We have a wearer who lost both arms at the shoulder, and our rehabilitation lab wants to build his prostheses in-house: a six-motor arm with a hand on the left, and a cable-driven arm with a hook on the right, both carried on his chest. Plan on two sets a year, each fitted to one person. We have his torso cast, and the shoulder joints should sit 460 mm apart. He has six usable muscle sites on the left chest and can push with his chin and shoulders. Rounding his shoulders gives 60 mm of travel across the back, and drawing them back gives 30 mm.

The left hand must hold a 0.5 kg bottle at full reach, open 80 mm at the fingertips and pinch with 25 N. I want the upper arm to rise to 150 degrees, with the first 90 in under 3 s, and the elbow to bend 120 degrees in under 1.5 s. He needs two hours on an 11.1 V pack at about 7 W average. He must be able to cut the power himself, and the arm mustn't drop when he does. A helper must be able to pull the hand open. The right arm has to work when the left's battery is flat, and carry a 20 N bag on the hook with the forearm level. Hooks screw on with the usual 1/2-20 UNF thread.

Both arms should reach at least 500 mm from the shoulder, and the whole set has to stay under 8.5 kg. Use is indoors and dry. We have a general workshop with the usual machines, plus outside firms for casting, moulding, printing, sheet metal, gears, heat treatment, finishing, textiles and electronics.

The designer's answer:

## What the arms must hold

The left arm is worst when straight and level. From the lift pivot it is 282 mm to the elbow, 517 to the wrist rotator and about 660 to the bottle. I estimate the moving arm at 3.65 kg, centred 0.30 m out.

- **Lift:** 3.65 × 9.81 × 0.30 + 0.5 × 9.81 × 0.66 = 14 N m.
- **Elbow, and humeral rotation with the elbow square:** forearm 0.8 kg at 0.12 m, hand 0.7 kg at 0.33 m and bottle at 0.375 m give 5 N m.
- **Right elbow:** 20 N × 0.337 m, plus 1.1 N m for the forearm itself, gives 7.8 N m.
- **Right shoulder, arm straight and level:** 20 N × 0.577 m, plus about 2.7 N m for the arm itself, gives 14 N m.

## Where six motors do most good

Lift, humeral rotation, elbow, wrist rotation, wrist flexion and grasp get the motors. The left shoulder's turntable has an upright axis, so gravity hardly loads it. It is set by hand and locked.

| Choice | Taken | Alternative, and why it loses |
|---|---|---|
| Lift | Motor inside the upper arm; its worm walks round a fixed wheel | Motor across the pivot: 106 mm long beside a joint 60 mm wide |
| Elbow | Strain wave reducer | Worm: 7 N m at 120°/s is 14.7 W, or 37 W of input at 40% efficiency, against 21 W at 70% |
| Left turntable and right flexion | Toothed lock, 10° steps | Friction: 14 N m at 20 mm radius and a coefficient of 0.2 needs a 3,500 N clamp |
| Right control cable | Pulley on a slider doubles the travel | Direct pull: elbow 50, hook 42 and straightening the wrist 12 mm make 104 mm; he has 60 |
| Sockets | Two, joined by straps, elastic at the back | One rigid shell: his shoulders could not part it to pull the cable |

## A lift that must stay up without power

The 2 N m motor turns a single-start worm against 34 teeth, which is 68 N m before losses. The drive is rated at 18 N m, so it needs only 26% efficiency; a 4.1° lead angle with friction of 0.1 gives about 40%. The motor's 250 rpm becomes 44°/s.

At 18 N m the worm is pushed along its axis with 18 / 0.0255 = 706 N. It therefore runs in two angular contact bearings, preloaded through a chosen shim. The worm holds the arm as long as thread friction stays above 0.067. Grease and shaking can take it lower, so the lift motor has a reverse-locking clutch like the elbow's: 18 / 34 = 0.53 N m at its shaft holds the arm even with a frictionless thread, and the clutch is ordered for 1 N m. I allow 20 mm of length for it, in the motor and in the upper arm's tube. Elastic cords over two pulleys help the motor.

## Rotator and elbow

The rotator's motor reaches into its flexspline: 0.2 N m × 51 × 0.7 = 7 N m. One pilot, turned on the top plate, centres both flexspline and motor can. The acetal ring gear is also part of the rotator's outer body.

The elbow's flat motor gives 0.1 N m × 100 × 0.7 = 7 N m through a size 14 set, and a reverse-locking clutch holds the load while the motor rests. The housing's bores shrink from 50 to 33 mm, so all are cut from one side. The drive frame lies in a close pocket of the forearm shell, with two M4 screws 43 mm apart. At rated torque they would each see 7 / 0.043 = 163 N if the pocket took nothing.

## A hand that grips but can be forced

One motor drives the finger gear, which meshes with an equal thumb gear. 4 N m × 34/17 = 8 N m, shared over tip radii of 89 and 74 mm, gives 49 N before gear losses, and 29 N at the 4.7 N m for which the grasp is rated. The 1.1 N m flexion motor would give only 13 N here.

The grasp motor's clutch slips at 4.8 N m, so about 59 N at the tips opens the hand. The pinion's teeth then carry 4.8 / 0.0068 = 706 N, or about 370 MPa at the root. Hence the gears are case-hardened, and a bridge supports the pinions' outer ends.

The wrist turns without end, so grasp and flexion current pass a four-way slip ring.

## Right arm: locks and cable

One locking joint serves both shoulders; only the rotor's stop rebate differs. Six plungers slide between 36 pins on a 19.5 mm radius. With the bag and the arm level they share 14 / 0.0195 = 720 N. Wedges with flanks that lean 10° would stay in by themselves only while friction exceeds about 0.09, and they run in grease. The flanks are therefore parallel. A plunger can still tilt by 0.8° in its way, so the pins push all six back with at most 720 × 0.014 = 10 N. Through the cam's slots that asks 2.7 N of the lock's spring, which is wound to press with 4 N as fitted, so the plungers stay in whatever the friction. The price is about 0.3° of play either way, or 3 mm at the hook. Chin lever and actuator have only about 12 mm of stroke and release takes 8; whether the other 4 are enough once cord and sheath give has to be tried.

The elbow's 3 mm latch pin takes 7.8 / 0.0208 = 375 N. It stands 0.4 mm out before it enters the alloy-steel sector, which keeps its bending near 230 MPa.

Chin levers release the elbow, both wrist axes and the left turntable. The right shoulder lock has a small actuator with its own 7.4 V pack.

## Materials and processes for two sets a year

Moulds make no sense for shapes that fit one person, so skins are printed and mechanisms are cut from stock.

| Pieces | Material | Process and what it asks |
|---|---|---|
| Sockets, arm shells, hand covers, digits | PA12 | Powder printing; 4 mm socket walls, 2.5 mm forearms; seats and pockets built in |
| Worm housing, elbow housing, yoke | 6061 | Milled; bearing bores in one set-up |
| Wheel post, digit levers, hook fingers | 7075 | Milled from block |
| Lock stators, rotors, caps | 7075 | Turned; stator's bearing seat and thread in one chucking |
| Rotator rings, left wrist housing, right wrist collar and cone | 6061 | Turned, then drilled; the cone's fork and the collar's stop groove are milled |
| Bracket, humeral plate | 5052 | Laser-cut and bent; 7.5 mm inside radius |
| Worm | 42CrMo4 | Turned, induction-hardened, journals ground |
| Plungers, hand gears | 16MnCr5 | Cut, then case-hardened |
| Rotator ring gear | Acetal | Turned and broached |
| Buckles, clamp bars, slider | 304 | Laser-cut |
| Straps | Webbing | Cut to length; two are elastic |

Motors, reducers, the bronze worm wheel, bearings, latches, slip ring, battery and muscle amplifiers are bought.

## Power and cables

A 1.3 Ah pack in the forearm feeds the main board through a 20 A fuse and a stop switch on the left shoulder, within the chin's reach. Three cables cross rotator and elbow in one free loop behind the arm, held only by a clip and a rubber grip. The longest needs an estimated 345 mm at the joint stops and gets 445; this is to be proved by running both joints to their ends.

## Assembly and service

Sensors go on the sockets first, then the straps and the slider, then the chin levers. Locks, lift drive, rotator, elbow, forearm and hand are built as units. A union collar joins the elbow to the rotator, with two dowels for torque. Two set screws release the hand, and two screws open the battery lid. The right shoulder's axle is pressed with the yoke backed by a nest, so the lock's bearings take no force. Control cables are tensioned last.

## Check against the brief

| Target | Verdict |
|---|---|
| 0.5 kg at full reach | Drives met by calculation: lift 14 of 18 N m, rotator and elbow 5 of 7. With the arm out sideways, about 18 N m on the 60 × 5 mm bracket gives about 85 MPa across its screw holes; 5052 ordered as H32 yields at 160 or more. The printed socket's mount and the acetal teeth to be tested |
| Lift 150°, 90° in 3 s | Range met, 170°; speed 2.0 s by calculation, to be tested loaded |
| Elbow 120° in 1.5 s | Range met, 135°; speed 1.0 s if the motor keeps up 20 × 100 = 2,000 rpm, to be tested loaded |
| Opening 80 mm, pinch 25 N | Opening met, about 100 mm; pinch 29 N at rated torque before losses, to be tested |
| Two hours | Missed as drawn, and to be tested: 11.1 × 1.3 / 7 = 2.06 h, but only from a new pack that is drained fully; an aged one will miss. With a fifth kept in reserve and a fifth lost to age, 7 × 2 / (11.1 × 0.8 × 0.8) = 1.97 Ah, so it must be a 2.2 Ah pack, which leaves a tenth for these guesses. It is heavier, and the forearm must grow for it, as boards, fuse and wrist motor hem in the present one |
| Power cut by wearer, no drop | Switch met; the lift stays up by calculation, as its clutch holds 1 N m and 0.53 is needed. The elbow's must hold 5 / 100 = 0.05 N m. The humeral rotator isn't shown to hold: with the upper arm level and the elbow square, 5 / 51 = 0.1 N m turns its motor back, so it needs such a clutch too. The hold is to be tested before he wears the arm |
| Hand forced open | About 59 N; to be tested |
| Right arm independent | Met; its shoulder lock needs its own charged pack |
| 20 N bag, forearm level | Elbow latch not shown to pass: its maker must state a yield strength for the pin, to set against 230 MPa. The load can't push the shoulder lock's plungers back, but few of the six may take most of it. A lock pin bends at about 310 MPa if all share and 1,900 if one takes all, so the sharing has to be worked out from the tolerances. That lock's hold, and the straps bonded into the printed forearm, to be tested |
| Shoulder travel 60 and 30 mm | Met: 52 and 27 |
| Reach 500 mm | Met: about 680 left, 585 right |
| Joints 460 mm apart, UNF thread | Met: 231 + 229 mm from the middle; 12.7 mm stud, 20 threads to the inch |
| Six muscle sites | Missed as drawn: six amplifiers, but electrode pairs over only four muscles. Two more pairs must be placed |
| Under 8.5 kg | 7.5 kg estimated as drawn, which leaves 1.0 kg for what is still to be drawn; to be weighed |

**Weak spots that stay open:**

- Opening the hook takes 2 × 45 = 90 N at the harness, and sheath friction may double that. This is the first thing to try on the wearer. If it is too much, one of the hook's two bands must come off, which costs about half the pinch.
- The elbow motor's torque is for a quarter's duty.
- Right abduction is held only by friction, as is common in shoulder joints, so a loaded arm swings down from the side. He mustn't carry a load there. The lab has yet to say whether that will do; if not, the hinge needs a toothed lock.
- No joint has an encoder; he steers by eye.
- Nothing is sealed, which suits dry indoor use only.

**Still to be drawn, as the model that follows doesn't have them:**

- Larger pack, and the forearm round it: the forearm's new length or depth, its room at full flexion and the load on the elbow, now 5 of 7 N m, have to be worked out. This doesn't hold up a first build, but must be in before he relies on two hours.
- Reverse-locking clutch for the humeral rotator, and room for it, before he wears the arm.
- Two more electrode pairs, over the two muscle sites that have none.

design.py (build123d, millimetres) builds the pieces and their assembly, and ends with product, the parts list, where each made piece names the folder of its shop programs. Part 1 of 7:

FILE: design.py
"""Bilateral shoulder-level arm prostheses: a six-motor left arm and a cable-driven right arm, each on its chest socket.

Left and right are the wearer's, who faces -y. Turned profiles are (radius, z), with a third figure for a chamfer or, if negative, a round.
Belted outlines are (x, y, radius), counter-clockwise, with a negative radius in a hollow corner. Rows are (station, from, to, from, to, fullness).
"""

import math
from bisect import bisect
from functools import cache, wraps
from itertools import accumulate

from build123d import *


SWING, LIFT, HUMERAL, ELBOW, WRIST_TURN, WRIST_FLEX, GRASP = 10, 40, -10, 58, -6, 15, 28
ABDUCTION, RIGHT_TURN, RIGHT_ELBOW, RIGHT_WRIST = 16.7, -12, 13.5, -30
HOOK_LOW = 142.4  # the hook's lowest point, in the heights that the sockets are given in

# ---- Threads and fits
PITCH = {2.5: 0.45, 3: 0.5, 4: 0.7, 5: 0.8, 6: 1, 8: 1, 10: 1.5, 12.7: 1.27}
CLEARANCE = {2.5: 2.9, 3: 3.4, 4: 4.5}
SUNK_HEAD = 2.24  # ISO 10642 head, in diameters
PLAY = 0.025  # off a shaft's radius in a slip fit
LOCATE = 0.01  # the same at a pilot that centres a gear or its motor
TIGHT = 0.01  # on the radius in a press fit
SNUG = 0.005  # the same under a ball bearing: k5 or N6
BOND, RETAINED = 0.1, 0.015  # glue lines: epoxy, and retaining compound
PIN_OVER, BUSH_OVER = 0.02, 0.04  # hardened pins and plain bushes are sold so much over their H7 holes
SHEATH_SEAT, STRAND_HOLE, CABLE_HOLE = 4.2, 1.8, 2.2  # a sheath's coil screws into its seat, and bears on its floor
SEAT_FLOOR = 3
RETAINER, RETAINER_BASE, RETAINER_PITCH, RETAINER_PILOT = (7, 11, 6.2), (27, 12, 1.5), 20, (2.3, 5.6)  # a swivel retainer's barrel: across, long, over its seat; its base plate; its screws
P_CLIP = (10, 1.2, 4.4, 8)  # band's width and thickness, hole, from the bundle to the screw

SOCKET_WALL = 4
RIGHT_CHEST = [(425, -160, 170, -128, 104, 2.7), (466, -164, 170, -127, 107, 2.7), (523, -184, 175, -126, 112, 2.7), (577, -195, 180, -123, 116, 2.8),
               (635, -200, 185, -113, 116, 2.8), (690, -214, 190, -95, 106, 2.9), (730, -222, 195, -70, 85, 3), (776, -219, 195, -67, 82, 3)]
LEFT_CHEST = [(420, -160, 151, -128, 104, 2.7), (488, -170, 162, -127, 109, 2.7), (560, -185, 168, -124, 115, 2.7), (634, -190, 171, -113, 116, 2.8),
              (690, -195, 185, -95, 106, 2.9), (738, -195, 188, -84, 97, 3)]
RIGHT_CROWN, LEFT_CROWN = (40, "y"), (26, "flat")
RIGHT_TRIM = [(-260, 438), (-160, 441, 60), (-96, 466, 60), (-56, 500, 22), (-72, 538, 22), (-84, 600, 60), (-72, 668, 30), (-38, 690, 18), (-58, 745, 60),
              (-60, 800), (-128, 800), (-136, 745, 16), (-260, 732)]
RIGHT_WINDOW = [(-30, 520), (-62, 520, 20), (-94, 548, 40), (-150, 520, 26), (-186, 562, 40), (-191, 625, 40), (-168, 660, 36), (-100, 664, 60), (-30, 672)]
RIM_BAND, RIM_RISE = [(-260, 716), (-142, 724, 8), (-142, 760), (-260, 760)], 2.5
LEFT_TRIM = [(230, 428), (230, 770), (84, 770), (42, 708, 60), (22, 655, 60), (30, 540, 200), (54, 480, 80), (88, 428, 40)]
LEFT_WINDOW = [(40, 668, 16), (64, 603, 100), (98, 538, 60), (150, 512, 22), (158, 600, 150), (150, 676, 40), (106, 702, 36)]
WINDOW_SLANT, WINDOW_DEPTH = {"right": -40, "left": 30}, (100, 240)  # each window is cut from so far toward its flank, between these distances from the chest's middle
MOUNT_D, MOUNT_WALL, RING_D, RING_BORE, RING_T, LINER_T = 70, 4, 56, 32, 3, 2  # ring and liner lie sunk in the socket's inner face
STRAP_T, STRAP_W, STRAP_HOLE = 1.5, 25, 3.2
STRAP_RADIUS, STRAP_ARC, STRAP_END, STRAP_ANCHOR = 330, 26, 27, 16  # the rolled middle, its angle, each flat end, the screw on it
WAIST_STRAP, BACK_STRAPS = (-3, 502, 9, -4), [(0, 490, 9), (0, 655, 14)]  # x, z, height over the skin, turn
CLAMP_BAR, BAR_PITCH = (10, 27, 1.5), 14  # grips an elastic strap's end across its whole width
TOP_STRAP, TOP_W, TOP_ANCHORS, TOP_TAIL, TOP_TIP = (14, 684, 5, -12), 50, [-63, 24], 36, (80, 52)
BUCKLE_T, BUCKLE_SLOT, BUCKLE_BAR, FOLD_R = 1.5, (7, 11), 5, 1.75  # the front straps turn back through their buckles, and close by hook and loop
STRAP_POINT, WAIST_FASTENER, TOP_FASTENER = 9, (-11, 11), (-44, 16)
LEAD_CLIP, LEAD_CLIP_AT = (24, 5, 4), (43, 12, 37)
RIVETS, RIVET = {"right": [(-155, 674), (-132, 680), (-158, 697), (-135, 703), (-124, 494), (-105, 500)], "left": [(162, 707), (162, 688)]}, (3, 2.4, 6, 1.2)  # stem and head, across and long
FLANK_RIVETS = (565, 605)  # their heights, on the right socket's side
TRACK_AT, TRACK, TRACK_LIP, TRACK_LUG, SLIDER = (0, 700, 5), (14, 138, 40), (3, 2), (8, 11), (36, 32, 3)  # the excursion amplifier on the right socket's back
SLIDER_GAP, SLIDER_HOLES, IDLER_R, IDLER_W, IDLER_GROOVE, CONTROL_HOLES = 0.25, (8, -13.5), 9.5, 4.8, (2, 2.3), [-59, -67, -75, -83]
SLIDER_STROKE, TRACK_STOP = (-27, 52), (5.5, 8)  # paid out up to the lug, and drawn up to two screw heads: their diameter, and how far aside
SLIDER_AT = TRACK[1] - SLIDER[0] / 2 + SLIDER_STROKE[0]
IDLER = [(2.55, 0), (IDLER_R, 0, 0.3), (IDLER_R, IDLER_W, 0.3), (2.55, IDLER_W)]
STRAP_WASHER, SOCKET_PILOT = (3.2, 9, 0.8), (2.3, 7.7)
ELECTRODES = {"Red": [(99, 677), (119, 635), (119, 594), (96, 596)], "White": [(117, 666), (103, 638), (131, 575)], "Green": [(107, 615)]}  # each red one pairs with its neighbour over one muscle
ELECTRODE_D = 14
AMPLIFIER = (30, 17, 10)
TOP_AMPLIFIERS, CHEST_AMPLIFIERS = [(106, -24, 15), (108, 4, -10), (141, -16, -20), (138, 26, 10)], [(139, 642), (142, 604)]
FLANK_BOX, FLANK_PLUG, FLANK_AT = (34, 76, 16), (24, 38, 14), [(155, 470), (162, 548)]
LEAD_PORT = (8, 150, 600)  # in the back wall
PAD_D, PADS_AT, DOMES_AT, ROCKER_AT, ROCKER = 20, [(150, 692, -1), (148, 686, 1)], [(156, 620, 1), (110, 560, 1)], (140, 4), (16, 36, 7)
ACTUATOR, ACTUATOR_AT, CELL_BOX, CELL_BOX_AT = (18, 50, 16), (-165, 650), (30, 52, 18), (-122, 610)
ACTUATOR_LUG = (12, 8, 20)  # the sheath's stop: across, thick, from the actuator
LOCK_SWITCH, LOCK_SWITCH_AT = (20, 26, 8), (-108, -4, 778)
POWER_SWITCH, POWER_SWITCH_AT = (20, 20, 10), (123, -43, 739)  # within the chin's reach
SWITCH_CLIP = (6, (106, 46, 744))  # the stop cable's P-clip: its size and its screw
SWITCH_LOOP = [(118, 92, 752), (50, 30, -9), (40, -10, -82)]  # its service loop for turntable and lift, free from clip to clip: behind the socket, beside the wheel post, beside the tube

# ---- Chin levers: the pad draws the cord over a fairlead pin. A ball detent keeps the elbow's and the left shoulder's lever drawn until the chin nudges its knob
CHIN_BOX, CHIN_SLOT, CHIN_SILL, CHIN_WELL, CHIN_PIVOT, CHIN_SCREWS, CHIN_SUNK = (26, 30, 21), 8, 10.25, (-13, 2.3, 1.2), (10, 15.5), [(-8.6, 4), (8.6, 4)], 3
CHIN_TAIL, CHIN_REACH, CHIN_PAD_D, CHIN_T, CHIN_UNDER, CHIN_KNOB = 22, 24, 19, 5, 3, 11
CHIN_PIN, CHIN_EYE, FAIRLEAD, FAIRLEAD_AT, ADJUSTER_AT, ADJUSTER_OUT = 2, 19, (3, 20), (2.1, 5.75), (-8.5, 3.75), 5
ADJUSTER, DETENT, DETENT_Y, DETENTS = (12, 7, 7), (12, 3, 0.9), -7, {0: (1, 11.85), 3: (-1, 17)}  # M5: thread, head across and long; body, ball, stroke; lever: side, height
CHIN_SIDES = (-1, -1, -1, 1)  # where each cord leaves
CHIN_AT = [(-89, 682, 4.5, -35), (-103, 712, 7.5, -35), (-120, 744, 7.5, -35), (84, 716, 7.5, 40)]  # x, z, the pad's height, turn

# ---- Locking joint, one design for both shoulders but for the rotor's swing; cam, plungers and pins run in molybdenum grease
LOCK_D, PASSAGE, BASE_T, LOCK_CIRCLE = 60, 15, 6, 22
RACE = (44.45, 53.975, 4.762)  # thin-section bearing KAA17
RACE_Z, RIB, STATOR_FLOOR, CAM_ROOM, CEILING, ROTOR_TOP = 6, 2, 5.5, 2.2, 12, 20.5
RACE_TOP = RACE_Z + 2 * RACE[2] + RIB
CAP_THREAD = (57, 0.75, 7.2, 15)
GUIDE_D, GUIDE_FOOT, GUIDE_TOP, GUIDE_HUB, GUIDE_HEX = 36, 7.1, 11.8, 21, 18
PINS, PIN_CIRCLE, PIN_D, PIN_Z = 36, 19.5, 2, 8
PLUNGERS, PLUNGER_W, PLUNGER_Z, PLUNGER_H, FOLLOWER, THROW = 6, 4, 8.2, 3.5, 15, 2
PLUNGER = [(10.6, -2), (17.8, -2), (17.8, -0.66, 1.1), (20, -0.66, 0.3), (20, 0.66, 0.3), (17.8, 0.66, 1.1), (17.8, 2), (10.6, 2)]  # parallel flanks: the pins can't push it back
CAM_T, CAM_TOP, CAM_FLOOR, CAM_ARM, CAM_TURN, CAM_LUG = 2, 7, 4.9, 8, 19, (6, 10, 11)
PULL_AT, ANCHOR_X, SPRING_D, SPRING_SEAT = (-36, 6), 29, 7, 2
LOCK_RANGE, SWING_RANGE = (-15, 160), (-90, 160)  # left, and right: an arm that is let go from level swings out behind before it reaches the stop
LOCK_LUG, LUG_GAP, PLUNGER_WAY = (12, CEILING + 4, 1.6), 0.2, PLUNGER_W + 0.1  # the stop is a lug of the guide: its outer radius, its top, its corners
ROTOR_HOLES = [(x, y) for y in (-14, 14) for x in (-5.5, 5.5)]
BASE_OUTLINE = [(0, 0, LOCK_D / 2), (-3, -38, 5), (ANCHOR_X, -38, 5)]
STATOR = [(GUIDE_D / 2 + 0.2, 0, 0.3), (LOCK_D / 2, 0, 0.3), (LOCK_D / 2, STATOR_FLOOR, 0.3), (CAP_THREAD[0] / 2, STATOR_FLOOR),
          (CAP_THREAD[0] / 2, CAP_THREAD[3] - 0.7), (28, CAP_THREAD[3] - 0.2), (28, RACE_TOP - 0.3), (RACE[1] / 2 + RETAINED, RACE_TOP - 0.3, 0.3), (RACE[1] / 2 + RETAINED, RACE_Z), (25.7, RACE_Z),
          (25.7, STATOR_FLOOR), (GUIDE_D / 2 + 0.2, STATOR_FLOOR, 0.3)]
ROTOR_SEAT = RACE[0] / 2 + TIGHT
ROTOR = [(PASSAGE / 2, CEILING), (20.8, CEILING), (20.8, RACE_Z), (ROTOR_SEAT, RACE_Z, 0.3), (ROTOR_SEAT, RACE_Z + RACE[2]), (23.7, RACE_Z + RACE[2]), (23.7, RACE_TOP - RACE[2]),
         (ROTOR_SEAT, RACE_TOP - RACE[2]), (ROTOR_SEAT, ROTOR_TOP, 0.5), (PASSAGE / 2, ROTOR_TOP, 0.5)]
CAP = [(22.6, 18), (25.7, 18), (25.7, RACE_TOP), (28.1, RACE_TOP), (28.1, CAP_THREAD[3]), (CAP_THREAD[0] / 2, CAP_THREAD[3]), (CAP_THREAD[0] / 2, CAP_THREAD[2]),
       (LOCK_D / 2, CAP_THREAD[2], 0.3), (LOCK_D / 2, 19.8, -3), (22.6, 19.8, 0.3)]
GUIDE = [(PASSAGE / 2, 0.3 - BASE_T), (GUIDE_HUB / 2 - PLAY, 0.3 - BASE_T, 0.5), (GUIDE_HUB / 2 - PLAY, GUIDE_FOOT), (GUIDE_D / 2, GUIDE_FOOT), (GUIDE_D / 2, GUIDE_TOP),
         (LOCK_LUG[0], GUIDE_TOP), LOCK_LUG[:2], (PASSAGE / 2, LOCK_LUG[1])]
LEFT_LOCK_AT, LEFT_LOCK_SET, RIGHT_LOCK_AT, RIGHT_LOCK_TILT = (231, 18, 703.5), -3, (-229, 0, 699), 10
BRACKET_T, BRACKET_BEND, BRACKET_OUT, BRACKET_DROP = 5, 7.5, 40, 38

# ---- Shoulder lift: a hardened worm that walks round a fixed, throated bronze wheel, in gear grease
PIVOT_AHEAD, PIVOT_UP, PIVOT_D, LIFT_RANGE = 38, 36, 10, (-15, 170)
WORM_MODULE, WHEEL_TEETH, WHEEL_W, WORM_PD, WORM_HALF, WORM_BACKLASH = 1.5, 34, 12, 21, 12, 0.2
LEAD = math.pi * WORM_MODULE
TUBE_AHEAD = (WORM_MODULE * WHEEL_TEETH + WORM_PD) / 2
POST_W, FOOT_TOP, DOWELS, DOWEL_D = 20, -28, [(-4, -16), (9, -14)], 5
WHEEL_R, THROAT_R, LUG_R = 27.3, WORM_PD / 2 - WORM_MODULE, 4
WHEEL = [(PIVOT_D / 2, -WHEEL_W / 2), (26, -WHEEL_W / 2), (WHEEL_R, -2.6), (WHEEL_R, 2.6), (26, WHEEL_W / 2), (PIVOT_D / 2, WHEEL_W / 2)]
STRUT_T, STRUT_IN, STRUT_Z, STRUT_HOLES = 3, 27, -32, [32, 44, 60]
STRUT = [(0, 0, 8), (30, STRUT_Z, 4.5), (61, STRUT_Z, 4.5), (35.5, STRUT_Z + 7.5, -3)]
TUBE_D, TUBE_WALL, HOUSING_TOP, HOUSING_END, SPIGOT_D, SPIGOT_END, CHEEK_R = 38, 2, 22, -26, 36, -36, 13
LUG_Z = (HOUSING_TOP + LUG_R - PIVOT_AHEAD * math.sin(math.radians(LIFT_RANGE[1]))) / math.cos(math.radians(LIFT_RANGE[1]))  # the housing's top meets this lug at full lift
POST = [(-3.5, -PIVOT_UP, 0), (66, -PIVOT_UP, 0), (66, FOOT_TOP, 0), (PIVOT_AHEAD + LUG_R + 3.5, FOOT_TOP + 3.5, -3.5), (PIVOT_AHEAD, LUG_Z, LUG_R), (PIVOT_AHEAD - LUG_R - 3.5, FOOT_TOP + 3.5, -3.5),
        (20.5, FOOT_TOP + 3.5, -3.5), (12, -13, 5), (0, 0, 12), (-7, -15, 4.5)]
TOP_BEARING, TOP_BEARING_Z, LOW_BEARING, WORM_ROOM = (10, 22, 6), 13, (10, 26, 8), 24.6  # 7900 and 7000, angular contact
BEARING_SHIM = (16, 22, 0.5)  # chosen so that the collar, drawn home, preloads the pair by 0.02
TIE_AT, TIE_LENGTH, TIE_HOLE, TIE_HEAD = (15.5, 40), 55, CLEARANCE[3], 6.5  # radius and angle of four M3 screws, which draw the collar's floor up to the spigot's end; DIN 974 counterbores
WINDOW_W, WINDOW_LOW, WINDOW_DEPTHS = 16, -22.5, (24, 30)
LIFT_BUSH = (PIVOT_D, 12, 8)
WORM_TIP, WORM_SCREW_Z = WORM_PD / 2 + WORM_MODULE, -23
JOURNAL = TOP_BEARING[0] / 2 + SNUG
WORM = [(JOURNAL, SPIGOT_END, 0.5), (JOURNAL, SPIGOT_END + LOW_BEARING[2]), (7.5, SPIGOT_END + LOW_BEARING[2], 0.3), (7.5, -WORM_HALF), (WORM_TIP, -WORM_HALF, 3.5), (WORM_TIP, WORM_HALF, 3.5),
        (6.8, WORM_HALF), (6.8, TOP_BEARING_Z), (JOURNAL, TOP_BEARING_Z), (JOURNAL, TOP_BEARING_Z + TOP_BEARING[2], 0.5), (0, TOP_BEARING_Z + TOP_BEARING[2]), (0, SPIGOT_END)]
WORM_BORE = 18.5
PULLEY_R, PULLEY_W, CORD_GROOVE = 26, 7.6, (4.4, 3)
PULLEY = [(PIVOT_D / 2 + 0.1, 0), (PULLEY_R, 0, 0.5), (PULLEY_R, PULLEY_W, 0.5), (PIVOT_D / 2 + 0.1, PULLEY_W)]
PIVOT_PIN = [(0, -STRUT_IN), (PIVOT_D / 2 - 0.02, -STRUT_IN, 0.5), (PIVOT_D / 2 - 0.02, STRUT_IN, 0.5), (0, STRUT_IN)]
COLLAR_D, MOTOR_FACE, COLLAR_END, COLLAR_SCREW_Z, COLLAR_SPOT, CORD_POST = 42, -41, -54, -31, 1.2, 5
COLLAR_WAYS = (0, 180, 270)  # the side screws anchor the balance cords; the bare back is the stop against the post
COLLAR = [(8, MOTOR_FACE), (TUBE_D / 2 + 0.05, MOTOR_FACE), (TUBE_D / 2 + 0.05, COLLAR_END, 0.4), (COLLAR_D / 2, COLLAR_END, 0.4), (COLLAR_D / 2, HOUSING_END - 0.3, 0.5),
          (SPIGOT_D / 2 + PLAY, HOUSING_END - 0.3, 0.4), (SPIGOT_D / 2 + PLAY, SPIGOT_END), (8, SPIGOT_END)]
ROTATOR_DROP, ADAPTER_T, ADAPTER_CIRCLE, LEAD_HOLE, LEAD_BUSH, TUBE_SCREW_Z, TUBE_SEAT = 170, 4, 24, (7, -158), 6.5, -159, (34.5, 15)
ADAPTER = [(LEAD_HOLE[0] / 2, -2), (7 - PLAY, -2, 0.3), (7 - PLAY, 0), (29, 0, 0.3), (29, ADAPTER_T, 0.5), (TUBE_SEAT[0] / 2 - PLAY, ADAPTER_T), (TUBE_SEAT[0] / 2 - PLAY, 18, 0.5), (13, 18), (13, ADAPTER_T), (LEAD_HOLE[0] / 2, ADAPTER_T)]
JUMPER, JUMPER_HOLES, JUMPER_Z, JUMPER_OUT, JUMPER_TURN, BOARD_T, BOARD_HOLE = (68, 36), (61, 29), -95, 25, -55, 1.6, 2.7
JUMPER_PLUGS = {"socket": (19, 0), "loom": (-6, -6), "lift feed": (-9, 9), "lift": (-21, 9), "rotator": (-21, -9)}
SADDLE_OUT, SADDLE_CLIPS = 28, [(7, (0, -80), 90), (11, (0, -123), 45)]  # the P-clips of the socket's loom and of the elbow's cables: size, screw, turn

# ---- Gear motors: diameter, length, pilot, screw circle, screws, thread, shaft, shaft length
LIFT_MOTOR, ROTATOR_MOTOR, ELBOW_MOTOR, SMALL_MOTOR = (32, 106, 16, 24, 4, 3, 6, 22), (28, 38, 0, 0, 0, 0, 4, 8), (43, 13.5, 0, 30, 3, 3, 6, 10), (22, 46, 10, 17, 2, 2.5, 6, 14.5)
MOTOR_FLAT, SMALL_FLAT, MOTOR_THREAD = 0.5, 1, 5

# ---- Humeral rotator, z = 0 on its top plate
ROTATOR_D, PLATE_T, RING_TOP, GEAR_TOP, GEAR_END, LOWER_SHOULDER, LOWER_END, COLLAR_FLOOR = 71, 7, -7.5, -12.5, -40.5, -61.5, -73, -77
ROTATOR_BEARING, ROTATOR_SEAT, HUMERAL_RANGE = (40, 52, 7), -16, 120  # 6808
WIRE_HOLE, FLEX_CIRCLE, GEAR_CIRCLE, GEAR_SCREW_Z, RING_TEETH, FLEX_D, TEETH_TOP, TEETH_END = 14, 12, 31, -48, 102, 46, -35, -44.5
CAN_TOP, CAN_FLOOR, CAN_END, CAN_SCREW_Z = -23.5, -29, -52, -47
HUB_END, PILOT_D, PILOT_END, GEAR_GRIP = -20.5, 18, -27.5, 0.03  # the plate's pilot centres flexspline and motor can; the ring gear is pressed on the upper ring
NUT_THREAD, NUT_D, NUT_END, NUT_SLOT = (ROTATOR_BEARING[0], 0.75, HUB_END, ROTATOR_SEAT + 0.6), 45, -20, (3.2, 1.5)  # the nut clamps the bearing's inner ring
FLEX_BOSS_D, FLEX_WALL, DIAPHRAGM = 30, 0.5, (-21.5, -21.2)
END_THREAD, RING_STEP = (63, 1, -68, -63.5), -10.5
TOP_PLATE = [(WIRE_HOLE / 2, PILOT_END, 0.5), (PILOT_D / 2 - SNUG, PILOT_END, 0.5), (PILOT_D / 2 - SNUG, HUB_END), (20, HUB_END, 0.5), (20, ROTATOR_SEAT + 7), (21.7, ROTATOR_SEAT + 7), (21.7, -PLATE_T),
             (35, -PLATE_T, 0.3), (35, 0, -2.5), (WIRE_HOLE / 2, 0, 0.5)]
BEARING_NUT = [(NUT_THREAD[0] / 2, NUT_END), (NUT_D / 2, NUT_END, 0.3), (NUT_D / 2, ROTATOR_SEAT, 0.8), (NUT_THREAD[0] / 2, ROTATOR_SEAT)]
UPPER_RING = [(24.3, RING_TOP), (24.3, ROTATOR_SEAT + 7), (26, ROTATOR_SEAT + 7), (26, ROTATOR_SEAT + 0.1, 0.3), (28, ROTATOR_SEAT + 0.1, 0.3), (28, GEAR_TOP), (ROTATOR_D / 2, GEAR_TOP, 0.3),
              (ROTATOR_D / 2, RING_STEP), (35, RING_STEP + 0.5), (35, RING_TOP, 0.3)]
RING_GEAR = [(24.5, ROTATOR_SEAT), (24.5, TEETH_TOP), (FLEX_D / 2 + 0.05, TEETH_TOP), (FLEX_D / 2 + 0.05, TEETH_END), (24.5, TEETH_END), (24.5, -54), (31 - LOCATE, -54, 0.5), (31 - LOCATE, GEAR_END),
             (ROTATOR_D / 2, GEAR_END), (ROTATOR_D / 2, GEAR_TOP), (28 - GEAR_GRIP, GEAR_TOP, 0.3), (28 - GEAR_GRIP, ROTATOR_SEAT)]
LOWER_RING = [(24, LOWER_END), (30.8, LOWER_END, 0.4), (30.8, END_THREAD[2] + 0.2), (END_THREAD[0] / 2, END_THREAD[2] + 0.2, 0.5), (END_THREAD[0] / 2, LOWER_SHOULDER), (35, LOWER_SHOULDER, 0.5),
              (35, GEAR_END, 0.3), (31, GEAR_END, 0.4), (31, -55), (28.5, -55), (28.5, -66.5), (24, -66.5)]
COLLAR_LIP, NECK_DOWELS = -75, (26.5, (90, 260))  # the collar is a union nut that draws the neck plate up; two dowels clock the elbow and carry its torque
CLAMP_COLLAR = [(29.1, COLLAR_FLOOR + 0.2), (36, COLLAR_FLOOR + 0.2, 0.8), (36, END_THREAD[3], 0.5), (END_THREAD[0] / 2, END_THREAD[3]), (END_THREAD[0] / 2, END_THREAD[2]), (31, END_THREAD[2]), (31, COLLAR_LIP), (29.1, COLLAR_LIP)]
NECK_PLATE = [(9, COLLAR_FLOOR), (29, COLLAR_FLOOR, 0.3), (29, COLLAR_LIP), (30.8, COLLAR_LIP), (30.8, LOWER_END, 0.3), (9, LOWER_END, 0.3)]
MOTOR_CAN = [(PILOT_D / 2, CAN_FLOOR), (14 + LOCATE, CAN_FLOOR), (14 + LOCATE, CAN_END, 0.4), (17, CAN_END, 0.3), (17, CAN_TOP, 0.5), (PILOT_D / 2, CAN_TOP, 0.3)]
ROTATOR_FLEX = [(PILOT_D / 2, HUB_END), (PILOT_D / 2, CAN_TOP), (FLEX_BOSS_D / 2, CAN_TOP), (FLEX_BOSS_D / 2, DIAPHRAGM[0]), (FLEX_D / 2 - FLEX_WALL, DIAPHRAGM[0], -0.7), (FLEX_D / 2 - FLEX_WALL, TEETH_END),
                (FLEX_D / 2, TEETH_END), (FLEX_D / 2, DIAPHRAGM[1], -1), (FLEX_BOSS_D / 2, DIAPHRAGM[1]), (FLEX_BOSS_D / 2, HUB_END)]
WAVE_HUB, WAVE_SCREW_Z, WAVE_END = 7, -72.5, COLLAR_FLOOR + 0.6  # the motor's shaft alone carries the wave generator; the elbow housing's top keeps it from walking out of mesh
ROTATOR_WAVE = [(0, WAVE_END), (WAVE_HUB, WAVE_END, 0.3), (WAVE_HUB, -70), (19, -70), (19, -44), (22.4, -44), (22.4, -36, 0.5), (17.6, -36), (17.6, -68), (0, -68)]
CLAMP_SCREW_Z, SPANNER_Z = -70.5, -71

# ---- Left elbow; along its axis z = 0 is the middle and +z the output side
ELBOW_AHEAD, ELBOW_DROP, ELBOW_RANGE, BARREL_R, ELBOW_HALF, COVER_FACE = 5, 35, 135, 31, 28, -25
ELBOW_SIDE = [(0, 0, BARREL_R), (26, ELBOW_DROP, 0), (-16, ELBOW_DROP, 0)]
NECK_HOLES = [(x, y) for x in (-17, 19) for y in (-15, 15)]
OUTPUT_FACE, COVER_CIRCLE, HUB_SCREW_Z = 18.5, 27.8, -8
ELBOW_BEARING, ELBOW_SEAT, CUP_ROOM, ELBOW_LIP = (25, 37, 7), 19.6, 38, 33  # 6805, pressed in through the cup's room
ELBOW_SHOULDER = ELBOW_SEAT + ELBOW_BEARING[2]
FRAME_T, FRAME_IN, FRAME_GAP, STUB_BUSH, SHELL_PAD = 3, 28.5, 0.15, (12, 14, 3), (11, 36.5)  # the pad under a shell screw: across, and its face
FRAME_HUB, FRAME_HEEL = (0, 0, 15), (21, -16, 5.5)  # tip and heel each take a screw, and both flanks bear in the shell's pocket
FRAME, IDLE_FRAME = ([FRAME_HUB, (12, tip, 8), FRAME_HEEL] for tip in (-58, -42))
ELBOW_STOP, STOP_BOSS, STOP_GROOVE = (26, math.degrees(math.atan2(FRAME[1][1], FRAME[1][0]))), (6, 3), 2.8  # a boss of the drive frame runs in a groove of the housing
LEAD_NOTCH, LEAD_NOTCH_AT, LEAD_SLEEVE = (5.5, 6), 28, (4.5, 5.5, 8)  # the motor's lead leaves the housing at the back, in a rubber sleeve
OUTPUT_HUB = [(0, 16), (5.5 - PLAY, 16, 0.3), (5.5 - PLAY, OUTPUT_FACE), (12.5 + SNUG, OUTPUT_FACE, 0.5), (12.5 + SNUG, ELBOW_SHOULDER), (14.3, ELBOW_SHOULDER), (14.3, FRAME_IN), (4 - PLAY, FRAME_IN), (4 - PLAY, 31, 0.3), (0, 31)]
CLAMP_RING = [(5.5, 10.5), (11.5, 10.5, 0.3), (11.5, 15.5, 0.5), (5.5, 15.5)]
MOTOR_BACK, REGISTER_END, NOTCH_RUN = -24, -20, (21, 29)  # the cover's rim enters the housing's bore for the circular spline, and takes the motor's case
ELBOW_COVER = [(3.5, -31.5, 0.5), (6 - PLAY, -31.5, 0.3), (6 - PLAY, -FRAME_IN), (8, -FRAME_IN), (8, -ELBOW_HALF), (BARREL_R, -ELBOW_HALF, 0.3), (BARREL_R, COVER_FACE), (25 - LOCATE, COVER_FACE),
               (25 - LOCATE, REGISTER_END, 0.5), (ELBOW_MOTOR[0] / 2 + LOCATE, REGISTER_END, 0.5), (ELBOW_MOTOR[0] / 2 + LOCATE, MOTOR_BACK), (3.5, MOTOR_BACK)]

# ---- The elbow's strain wave set, size 14, as sold
STRAIN_WAVE_CUP_OD = 50  # circular spline outer diameter, h7
STRAIN_WAVE_CUP_W = 6  # circular spline width
STRAIN_WAVE_CUP_PCD = 44  # its bolt circle
STRAIN_WAVE_CUP_N = 6
STRAIN_WAVE_CUP_HOLE = 3.5  # its screw holes
STRAIN_WAVE_CUP_L = 28.5  # length over all
STRAIN_WAVE_CUP_PD = 35.56  # pitch diameter of the teeth
STRAIN_WAVE_CUP_BOSS = 23  # output boss diameter
STRAIN_WAVE_CUP_BORE = 11  # output boss bore, H7
STRAIN_WAVE_CUP_BPCD = 17  # output bolt circle
STRAIN_WAVE_CUP_BN = 6  # output screws
STRAIN_WAVE_CUP_BHOLE = 3.5  # output screw holes
STRAIN_WAVE_CUP_P = 4.0  # how far the input hub stands above the circular spline
STRAIN_WAVE_CUP_HUB = 14.6  # input hub diameter
STRAIN_WAVE_CUP_SHAFT = 6  # motor shaft bore, H7
STRAIN_WAVE_CUP_KEY = 0  # keyway width; 0: held by set screws alone
STRAIN_WAVE_CUP_KH = 0  # keyway depth in the hub
STRAIN_WAVE_CUP_SET = 3  # set screws in the hub, two at 90 degrees

# ---- Left forearm, stations from the elbow
FOREARM, FOREARM_SET, SHELL_WALL, EAR_R, EAR_OUT = 235, 13, 2.5, 21, 37.5
FOREARM_ROWS = [(-18, -35, 35, -13, 34, 3.4), (5, -36.5, 36.5, -14, 37, 3.4), (50, -36.5, 36.5, -14, 39, 3.3), (90, -34.5, 34.5, -15, 40, 3), (135, -31, 31, -15, 40, 2.7), (185, -27, 27, -13, 39, 2.2), (232, -25, 25, -12, 38, 2)]
HATCH, HATCH_W, LEDGE, LEDGE_Y, BATTERY, BATTERY_Y = (64, 156), 40, 8, (-9, -2), (70, 34, 21), -8
LID_INSERT = (4, 4)  # heat-set, M3
LID_NOTCH = (125, 3.5)  # a nail lifts the lid here, on either side: station and radius
MAIN_BOARD, MAIN_HOLES, MAIN_AT, WRIST_BOARD, WRIST_HOLES, WRIST_BOARD_AT, BOARD_Y = (74, 38), (67, 31), 75, (33, 38), (26, 31), 130, 28.5
MAIN_PLUGS, WRIST_PLUGS, PLUG_H = {"battery": (31.5, 0), "loom": (-32.9, -2.5), "lift": (-32.2, 10), "elbow": (-17, -15), "wrist": (18, 15)}, {"main": (-12.8, 0), "rotator": (12, -7.5), "hand": (12, 3.5)}, 8
BATTERY_PADS, LIFT_PADS = (2.15, 6), (1.75, 5.4)  # the heavy cores are soldered in: hole and pitch
JACK_AT, JACK_D, JACK_WALL = (-36.5, 7, -63), 12, 4  # on the inner side, in the room between elbow and battery
FUSE_HOLDER, FUSE_AT = (26, 14, 8), (28.5, 9, -104)
LOOM_SLOT, LOOM_AT, GRIP_T, GRIP_SQUEEZE, GRIP_SLIT = (31, 10), (2, 32.5, -28), 5, 0.2, 0.5
LOOM_WAYS = [(10.5, 4.5), (3.8, 5), (-3.5, 6), (-10.5, 4.5)]  # place and diameter: lift, loom, stop switch, elbow motor
LOOM_LOOP, LOOM_FAN, LOOM_BEND = (14, 134, 6), (-4, 4, 7), (63, -17)  # the service loop for rotator and elbow: its bight behind the rotator's top, from cable to cable, its bend before the grip
LEAD_LOOP, LEAD_BEND = (-24, 90, -54), (55, -22)  # the elbow motor's own service loop, inside that one: its bight, and its bend before the grip
JACKET_END, CORES = 3, {"loom": (0.9, 2, (2, 7)), "lift": (1.8, LIFT_PADS[1], (2, 1))}  # two jackets end this far past the grip; their cores' diameter, and their terminals' pitch and rows

# ---- Wrist rotator, z = 0 on its ring
WRIST_D, WRIST_RING_T, WRIST_BODY_D, WRIST_TOP, WRIST_CIRCLE, WRIST_SCREW_Z = 50, 3, 44.8, 39, 19.2, 10
WRIST_BEARING, SLIP_RING, SLIP_Z, HAND_SOCKET, HAND_SCREW_Z, WRIST_TO_PIVOT = (20, 32, 7), (12, 30, 13), 20, 14, -9, 52  # 6804
WRIST_SEAT = WRIST_RING_T + 2 * WRIST_BEARING[2]
WRIST_HOUSING = [(16, WRIST_RING_T, 0.4), (WRIST_BODY_D / 2, WRIST_RING_T), (WRIST_BODY_D / 2, WRIST_TOP, 1), (SMALL_MOTOR[2] / 2, WRIST_TOP), (SMALL_MOTOR[2] / 2, 36), (15 + PLAY, 36), (15 + PLAY, WRIST_SEAT), (16, WRIST_SEAT)]
WRIST_RING = [(14, 0), (WRIST_D / 2, 0, 0.4), (WRIST_D / 2, WRIST_RING_T), (14, WRIST_RING_T)]
SPINDLE_FLOOR, SPINDLE_PORT, DOG, HAND_PLUG = 23, (4, 18.6), (2.5, 2), (3.5, 12)  # the port opens under the slip ring's rotor; the set screws' dogs; the coaxial plug's pin
SPINDLE = [(7, -HAND_SOCKET, 0.5), (13, -HAND_SOCKET, 0.5), (13, -1), (11.8, -1), (11.8, WRIST_RING_T), (10, WRIST_RING_T), (10, SLIP_Z, 0.4), (6 - PLAY, SLIP_Z), (6 - PLAY, 35.5, 0.4), (0, 35.5), (0, SPINDLE_FLOOR), (4, SPINDLE_FLOOR), (4, -3), (7, -3)]
CLIP_20, CLIP_16 = (19, 1.2, 2.6, 4, 4, 3.6, 2), (15.2, 1, 2.2, 3.7, 3.4, 3.3, 1.7)  # DIN 471: groove, thickness, back, lug's height and width, gap, hole
TONGUE_R, TONGUE_FLANGE, PLATE_IN, CUFF_END, CUFF_VENT = 8.5, -19, 18, -34, 2.5
TONGUE = [(0, -WRIST_TO_PIVOT - TONGUE_R), (22, -WRIST_TO_PIVOT - TONGUE_R), (22, -HAND_SOCKET, 0.5), (7 - PLAY, -HAND_SOCKET), (7 - PLAY, -4, 0.5), (0, -4)]
CUFF = [(22.1, -0.5), (22.1, CUFF_END), (24.5, CUFF_END, -1), (WRIST_D / 2, -0.5, -0.8)]

# ---- Hand: x from the wrist's pivot to the fingers, y out of the palm, z toward the little finger
HAND_MODULE, GEAR_TEETH, PINION_TEETH, GEAR_W, GEAR_BACKLASH, FLEX_RANGE, GRASP_RANGE = 0.8, 34, 17, 8, 0.08, 30, 45
MESH, PLATE_3, SHAFT_D, SHAFT_FLAT, HAND_BUSH, LEVER_Z, LEVER_W = HAND_MODULE * (GEAR_TEETH + PINION_TEETH) / 2, 3, 8, 0.8, (8, 10, 3), -10, 10
KNUCKLE, THUMB_LINE, FINGER_ANGLE, LEVER_T_HALF, DIGIT_SCREW = (68, -9), 125, 22, 3.5, (27, 9)
HAND_LOOP = [(-10, -3, -41), (-15, -13, -49), (13, 15, 1)]  # the motor leads' slack for the flexion: bonded flat on the tongue under the palm's rim, its bight beside the pivot, its end in the palm
GEAR_Z = -PLATE_IN - PLATE_3 - 0.2
BRIDGE_Z, PINION_BUSH, GEAR_STOP = GEAR_Z - GEAR_W - 0.3, (10, 12, 3), 8.5  # a bridge carries the pinions' outer ends, and the two stop pins that run in slots of the gears
GEAR_SLOTS = [(-FLEX_RANGE, FLEX_RANGE), (178 - FINGER_ANGLE, 180 - FINGER_ANGLE + GRASP_RANGE)]  # the wrist's and the fingers', whose tips meet first
PINION_HUB = (PINION_BUSH[0] - 2 * PLAY, PINION_BUSH[2] + 0.3)
HAND_SHAFT = [(0, GEAR_Z - GEAR_W + 0.1), (SHAFT_D / 2 - 0.02, GEAR_Z - GEAR_W + 0.1, 0.3), (SHAFT_D / 2 - 0.02, PLATE_IN + PLATE_3 + 0.1), (6, PLATE_IN + PLATE_3 + 0.1), (6, PLATE_IN + PLATE_3 + 1.6, 0.4), (0, PLATE_IN + PLATE_3 + 1.6)]
LEVER = [(0, 0, 8), (12.5, -7.5, -4), (34, -1.5, 2), (34, 1.5, 2), (12.5, 7.5, -4)]
SPACERS, SPACER_W, COVER_SCREWS, COVER_SPLIT, COVER_WALL = [(31.5, -13.5), (34, 10)], 7, (-9, 9), -3, 2
PALM_ROWS = [(-19, -20, 20, -33, 27, 2.8), (0, -21, 21, -38, 31, 3), (24, -24.5, 23.5, -40, 36, 3.1), (48, -28, 24, -40, 38, 3.2), (68, -26.5, 8, -38, 37, 3)]
KNUCKLE_R, KNUCKLE_SPAN, THENAR_R = 18.5, (-39, 38), 19
BACK_WINDOW = (-4, -2, 18, 28)  # the oval in the hand's back, which lets the wrist bend back: its middle in x and z, and its half axes
FINGER_R, FINGER_PATH = (9.2, 7.3), [(12, 0), (37, 0), (57, 12), (68, 31), (72, 52)]
FINGERS = [(-29, 0.98, 1), (LEVER_Z, 1, 1), (9, 0.92, 0.75), (27.5, 0.76, 0.55)]  # place, length, curl
THUMB_R, THUMB_PATH = (12.5, 8.5), [(10, 0, -11), (36, 0, -11), (56, -3, -15), (73, -9, -19)]
GLASS_AT = (108, 44, -46)
GLASS = [(0, 66), (14, 62, -20), (29, 42, -30), (29.5, 0), (31, 0), (30.5, 44, -30), (16, 66, -20), (5, 73, -5), (4.5, 88, -6), (8.5, 97, -6), (4.5, 106, -6), (5, 124, -6), (26, 130), (26, 132), (0, 132)]

# ---- Right shoulder hinge and upper arm
BLOCK, BLOCK_SEAT, HINGE_AT, HINGE_D, HINGE_BUSH, SLIT = (24, 46, 18), 5, (3, 10), 10, (10, 12, 24), 1.5
FRICTION_AT, FRICTION_SEAT, FRICTION_SPRING = 21, (8.3, 3.5), (4.2, 8, 0.4, 0.05)  # one sprung screw across the slit sets the friction; the four that hold the block lie below it
YOKE_W, YOKE_T, YOKE_EAR, YOKE_ROOT, YOKE_END, YOKE_HOLES = 36, 6, 8, 16, 46, [(x, r) for r in (27, 39) for x in (-7.5, 7.5)]
YOKE = [(0, 0, YOKE_EAR), (13, -YOKE_T / 2 - 4, -4), (YOKE_END, -YOKE_T / 2, 0), (YOKE_END, YOKE_T / 2, 0), (13, YOKE_T / 2 + 4, -4)]
STRIP_W, STRIP_T, STRIP_BEND, STRIP_RADIUS, STRIP_FROM, STRIP_KNEE, STRIP_LEG, STRIP_HOLES = 25, 5, 30, 7.5, 23, 47, 72, (82, 104)
AXLE = [(0, -YOKE_W / 2), (HINGE_D / 2 + TIGHT, -YOKE_W / 2, 0.6), (HINGE_D / 2 + TIGHT, YOKE_W / 2, 0.6), (0, YOKE_W / 2)]
RIGHT_UPPER = 194
UPPER_ROWS = [(46, -31, 16, -25, 25, 2.2), (76, -33, 28, -31, 31, 2.1), (112, -35, 36, -35, 35, 2), (150, -36, 37, -36, 36, 2), (191, -35.5, 35.5, -35.5, 35.5, 2)]
UPPER_MOUTH = [(-11, -40), (40, -86), (40, -40)]
TURNTABLE_FLOOR, CORK, TURN_STOP, TURN_RANGE, DISC_SPRING = 4.5, (10.5, 52, 1), 29.5, 90, (10.2, 20, 1.1, 0.2)
TURNTABLE = [(5.05, 0), (35.5, 0, 0.5), (35.5, 3), (32.9, 3), (32.9, 14, 0.5), (31, 14), (31, TURNTABLE_FLOOR), (5.05, TURNTABLE_FLOOR)]
ELBOW_PLATE = [(0, -6), (34, -6, 0.3), (34, -CORK[2], 0.5), (5, -CORK[2]), (5, 18, 1), (0, 18)]

# ---- Right elbow, in its side view
RIGHT_AHEAD, RIGHT_DROP, NOTCHES, SECTOR_R, SECTOR_T, SECTOR_STOP, LATCH_ANGLE = 8, 46, 11, 22, 6, 13.5, 40
CORE_T, CORE_TOP, CORE_SCREWS, CHEEK_HOLES, CHEEK_T, SECTOR_BUSH = 16, 40, (-6, 20), [(-12, 29), (8, 31)], 3, (16, 18, 3)
CORE_FACE, STOP_D = 35, 4
CHEEK = [(0, 0, 13), (*CHEEK_HOLES[1], 5), (*CHEEK_HOLES[0], 5)]
SECTOR = [(0, -11), (8 - PLAY, -11, 0.4), (8 - PLAY, -7.9), (9.5, -7.9), (9.5, -SECTOR_T / 2), (SECTOR_R, -SECTOR_T / 2), (SECTOR_R, SECTOR_T / 2), (9.5, SECTOR_T / 2), (9.5, 7.9), (8 - PLAY, 7.9), (8 - PLAY, 11, 0.4), (0, 11)]
SQUARE, SADDLE_IN, SADDLE_T = 8, 29.5, 2.5
SLEEVE = [(5.8, 11), (7.5, 11, 0.3), (7.5, SADDLE_IN, 0.3), (5.8, SADDLE_IN)]
SADDLE = [(0, 0, 11), (11, -62, 7)]
SHEAVE_R, SHEAVE_W, SHEAVE_DRUM = 12, 10, (9.3, 8.8)  # the drum of the lift assist spring, which takes a fifth of the forearm's weight
SHEAVE = [(2.25, 0), (SHEAVE_DRUM[0], 0, 0.3), SHEAVE_DRUM, (SHEAVE_R, SHEAVE_DRUM[1]), (SHEAVE_R, SHEAVE_W, 0.6), (2.25, SHEAVE_W)]
ASSIST_COIL, ASSIST_LEGS, ASSIST_PEG = (1.2, 10.5, 5, -1), (16, 30), (30, 70, 5)  # coils are (wire, radius, whole turns, hand); the peg's radius, angle and diameter
CAP_ROWS = [(-40, -34, 34, -26, 42, 2), (-26, -31.5, 31.5, -26, 41, 2.1), (-10, -28.5, 28.5, -26, 34, 2.4), (28, -28, 28, -26, 28, 2.5)]
LATCH_D, LATCH_BODY, LATCH_OUT, LATCH_PULL = 3, 21, 2.8, 6
LATCH_TAIL, LATCH_SEAT = 9, 16.2  # the pin's end, and the floor of the sheath's seat
RIGHT_FOREARM, ARM_EYE, SHEATH_HOLE = 194, (28.5, -28.5, -112), (10, 66)
CONTROL_EYE, LIFT_TAB = (39.5, 226, -150), (-37.5, -2, -28)  # radius, angle and height; x, y, z. The control cable runs bare between them: 50 of it bends the elbow fully
SHEATH_BOW = [(-192, 122, 720), (-43, 0, -24)]  # its upper sheath is free from lug to retainer, slack for flexion and abduction: behind the socket, and beside the shoulder's axis
WRIST_EYE = (0, 40.5, -118)  # it leaves its sheath behind the cone's guide, so that its pull turns the freed wrist
RIGHT_ROWS = [(12, -38, 38, -11, 37, 3.2), (45, -36.5, 36.5, -13, 39, 2.8), (100, -32, 32, -17, 37, 2.3), (150, -28, 28, -18, 35, 2.1), (RIGHT_FOREARM, -25, 25, -17, 33, 2)]

# ---- Right wrist, z = 0 at the forearm's end, and hook
COLLAR_FACE, COLLAR_TOP, CONE_END, FORK_TOP, FORK_W, FLEX_PIVOT, HOOK_FACE = -8, 12, -44, -15, 18, -27, -48
TURN_LATCH, TURN_STEP, WRIST_STOP, WRIST_BUSH, FLEX_STEP, FLEX_STEPS, FLEX_R, FLEX_STOP = 16, 30, 21, (16, 18, 20), 25, 2, 11.6, 7.3
TURN_COIL, TURN_LEGS, TURN_PEG, TURN_COIL_Z, TANG_R, CONE_TOP, TANG_SLOT, TANG_CLIP = (1.2, 11, 10, -1), (14, 5.5), (17, 240, 3), 14, 1.5, 32, (1.6, 26), 28.6  # returns the freed wrist
FLEX_COIL, FLEX_LEGS, FLEX_STEP_DEPTH, FLEX_BOSS = (1.1, 7, 3, 1), (8, 14), 5.6, 11  # flexes it
CONE_BORE = (6.5, 4)  # down to the flexion latch

STOP_SPOT = (4, 21, 3)  # the spot face from which the flexion stop's hole is drilled: across, its mouth from the axis, deep
GUIDE_AT, GUIDE_TILT, CONE_R = (33, 210, -11.5), 25, 24.6  # radius, angle, height: this ring keeps the cable behind the flexion pin however the wrist is turned
GUIDE_RING, GUIDE_STEM, GUIDE_NECK = (14, 8, 3), (4, 7), 6  # across, thick, eye
WRIST_COLLAR = [(9, COLLAR_FACE), (25, COLLAR_FACE, 0.4), (25, 0, 0.4), (22.4, 0), (22.4, COLLAR_TOP, 0.8), (9, COLLAR_TOP, 0.4)]
WRIST_CONE = [(0, CONE_END), (16.5, CONE_END, -3), (CONE_R, COLLAR_FACE - 4), (CONE_R, COLLAR_FACE - 0.1, 0.3), (8 - PLAY, COLLAR_FACE - 0.1), (8 - PLAY, CONE_TOP, 0.5), (0, CONE_TOP)]
FLEX_BLOCK = [(0, 0, FLEX_R), (-12, -10, -3), (-9, HOOK_FACE - FLEX_PIVOT, 0), (9, HOOK_FACE - FLEX_PIVOT, 0), (12, -10, -3)]
STUD = [(0, -9), (4, -9, 0.6), (4, -2), (8, -2, 0.4), (8, 0, 0.4), (6.35, 0), (6.35, 10, 0.8), (0, 10)]  # 1/2-20 UNF hook stud, M8 x 1 in the hook
STUD_RELIEFS, STUD_FLATS = [(11, 0, 1.5), (6.7, -3.2, -2)], 14  # the threads run out in reliefs, so that both shoulders seat
HOOK_BASE, HOOK_PIVOT, HOOK_HUB, SHANK_TOP, SHANK_HALF, LINING_T, LEVER_T, HOOK_ROUND = (-10, -2), -19, 6, -29, (5.5, 7), 1, 5, 2
HOOK = [(-5.5, HOOK_BASE[1], 0), (-45.5, -44, -40), (18, -78, 26), (42, -99.5, 3.2), (18, -78, -17.5), (-34.5, -44, 40), (5.5, HOOK_BASE[1], 0)]
LINING_TOP, HOOK_THUMB, THUMB_ANGLE, BAND, BAND_T = -48, 44, 22, (-46, -36), 1.3  # two bands, one over the other, pinch with 25 N and yield to 45 N on the cable
HOOK_PIN = 4


# ---- Sketches, holes and lofts that the pieces share
HOLES = {}  # each piece's holes, by the name of its function
LOW, HIGH = (Align.CENTER, Align.CENTER, Align.MIN), (Align.CENTER, Align.CENTER, Align.MAX)
X, Y, Z = Vector(1, 0, 0), Vector(0, 1, 0), Vector(0, 0, 1)
CUT = Mode.SUBTRACT


def piece(make):
    """Builds a piece once, and keeps the table of its holes."""
    @cache
    @wraps(make)
    def built():
        HOLES["open"] = HOLES[make.__name__] = []
        return make()
    return built


def polar(r, angle, about=(0, 0)):
    return about[0] + r * math.cos(math.radians(angle)), about[1] + r * math.sin(math.radians(angle))


def facing(way, *point):
    """The mouth of a hole, or the seat of a screw: its z points out of the work."""
    return Location(Plane(point, z_dir=way))


def circle(r, count, z, way=Z, start=0):
    return [facing(way, *polar(r, start + 360 * k / count), z) for k in range(count)]


def radial(r, count, z, start=0):
    return [facing((*polar(1, a), 0), *polar(r, a), z) for a in (start + 360 * k / count for k in range(count))]


def corners(size, z=0):
    return [Pos(x * size[0] / 2, y * size[1] / 2, z) for x in (-1, 1) for y in (-1, 1)]


def belt(wheels):
    """The outline of a belt round the circles (x, y, r)."""
    normals = []
    for (x, y, r), (u, v, s) in zip(wheels, wheels[1:] + wheels[:1]):
        normals.append(math.degrees(math.atan2(v - y, u - x) - math.acos(max(-1, min(1, (r - s) / math.hypot(u - x, v - y))))))
    with BuildSketch() as sketch:
        with BuildLine():
            for k, (x, y, r) in enumerate(wheels):
                come, go, (u, v, s) = normals[k - 1], normals[k], wheels[(k + 1) % len(wheels)]
                if r:
                    sweep = (go - come) % 360 if r > 0 else -((come - go) % 360)
                    ThreePointArc(*(polar(r, come + sweep * t, (x, y)) for t in (0, 0.5, 1)))
                if math.dist(polar(r, go, (x, y)), polar(s, go, (u, v))) > 1e-4:
                    Line(polar(r, go, (x, y)), polar(s, go, (u, v)))
        make_face()
    return sketch.sketch


def outline(points, chamfers=False):
    """A polygon whose corners (x, y, r) are rounded; with chamfers, a positive third figure is a chamfer and a negative one a round."""
    wheels = []
    for k, (x, y, *size) in enumerate(points):
        here, size = Vector(x, y), size[0] if size else 0
        back, on = ((Vector(*points[j % len(points)][:2]) - here).normalized() for j in (k - 1, k + 1))
        if chamfers and size > 0:
            wheels += [((here + way * size).X, (here + way * size).Y, 0) for way in (back, on)]
        elif size:
            centre = here + (back + on).normalized() * (abs(size) / math.sin(math.radians(back.get_angle(on)) / 2))
            wheels.append((centre.X, centre.Y, math.copysign(size, on.cross(back).Z)))
        else:
            wheels.append((x, y, 0))
    return belt(wheels)


def section_of(profile):
    return Plane.XZ * outline(profile, chamfers=True)


def arc_slot(r, start, end, width):
    with BuildSketch() as sketch:
        SlotArc(Edge.make_circle(r, start_angle=0, end_angle=end - start).rotate(Axis.Z, start), width)
    return sketch.sketch


def dee(d, flat):
    """A round with one flat, toward +x."""
    with BuildSketch() as sketch:
        Circle(d / 2)
        with Locations((d - flat, 0)):
            Rectangle(d, d, mode=CUT)
    return sketch.sketch


def teeth(module, count, backlash, addendum=1):
    """Involute teeth of 20 degrees, the first on +x."""
    pitch = module * count / 2
    base, root, tip = pitch * math.cos(math.radians(20)), pitch - 1.25 * module, pitch + addendum * module
    involute = lambda r: math.tan(a := math.acos(min(base / r, 1))) - a
    half = lambda r: math.degrees((math.pi * module - 2 * backlash) / (4 * pitch) + involute(pitch) - involute(r))
    radii = [max(root, base) + (tip - max(root, base)) * k / 4 for k in range(5)]
    with BuildSketch() as sketch:
        with BuildLine():
            for at in (360 * k / count for k in range(count)):
                for side in (-1, 1):
                    Spline([polar(r, at + side * half(r)) for r in radii])
                    if root < base:
                        Line(polar(root, at + side * half(root)), polar(base, at + side * half(base)))
                ThreePointArc(*(polar(tip, at + side * half(tip)) for side in (-1, 0, 1)))
                ThreePointArc(polar(root, at + half(root)), polar(root, at + 180 / count), polar(root, at + 360 / count - half(root)))
        make_face()
    return sketch.sketch


def meshed(line, angle, count, other):
    """The angle of a gear that lies along line from one that stands at angle."""
    return line + 180 + (line - angle) * count / other + 180 / other


def bore(places, d, depth, above=0):
    with Locations(*(p * Pos(0, 0, above) for p in places)):
        Cylinder(d / 2, depth + above, align=HIGH, mode=CUT)


def drill(places, d, depth, through=True, kind="drill", **more):
    HOLES["open"] += [dict(kind=kind, place=p, d=d, depth=depth, through=through, **more) for p in places]
    bore(places, d, depth, above=more.get("above", 0))


def ream(places, d, depth, through=True, **more):
    drill(places, d, depth, through, "ream", **more)
    if not through:
        bore(places, d - 0.2, depth + 0.6)


def tap(places, d, depth, through=False, **more):
    drill(places, d, depth, through, "tap", pitch=PITCH[d], **more)
    if not through:
        bore(places, round(d - PITCH[d], 1), depth + 1.6 * PITCH[d])


def countersink(places, d, depth, printed=False):
    """A clearance hole with the seat of an ISO 10642 head."""
    head = SUNK_HEAD * d
    bore(places, CLEARANCE[d], depth) if printed else drill(places, CLEARANCE[d], depth, sink=head)
    with Locations(*places):
        Cone(0, head / 2, head / 2, align=HIGH, mode=CUT)
        if printed:
            Cylinder(head / 2, 3, align=LOW, mode=CUT)
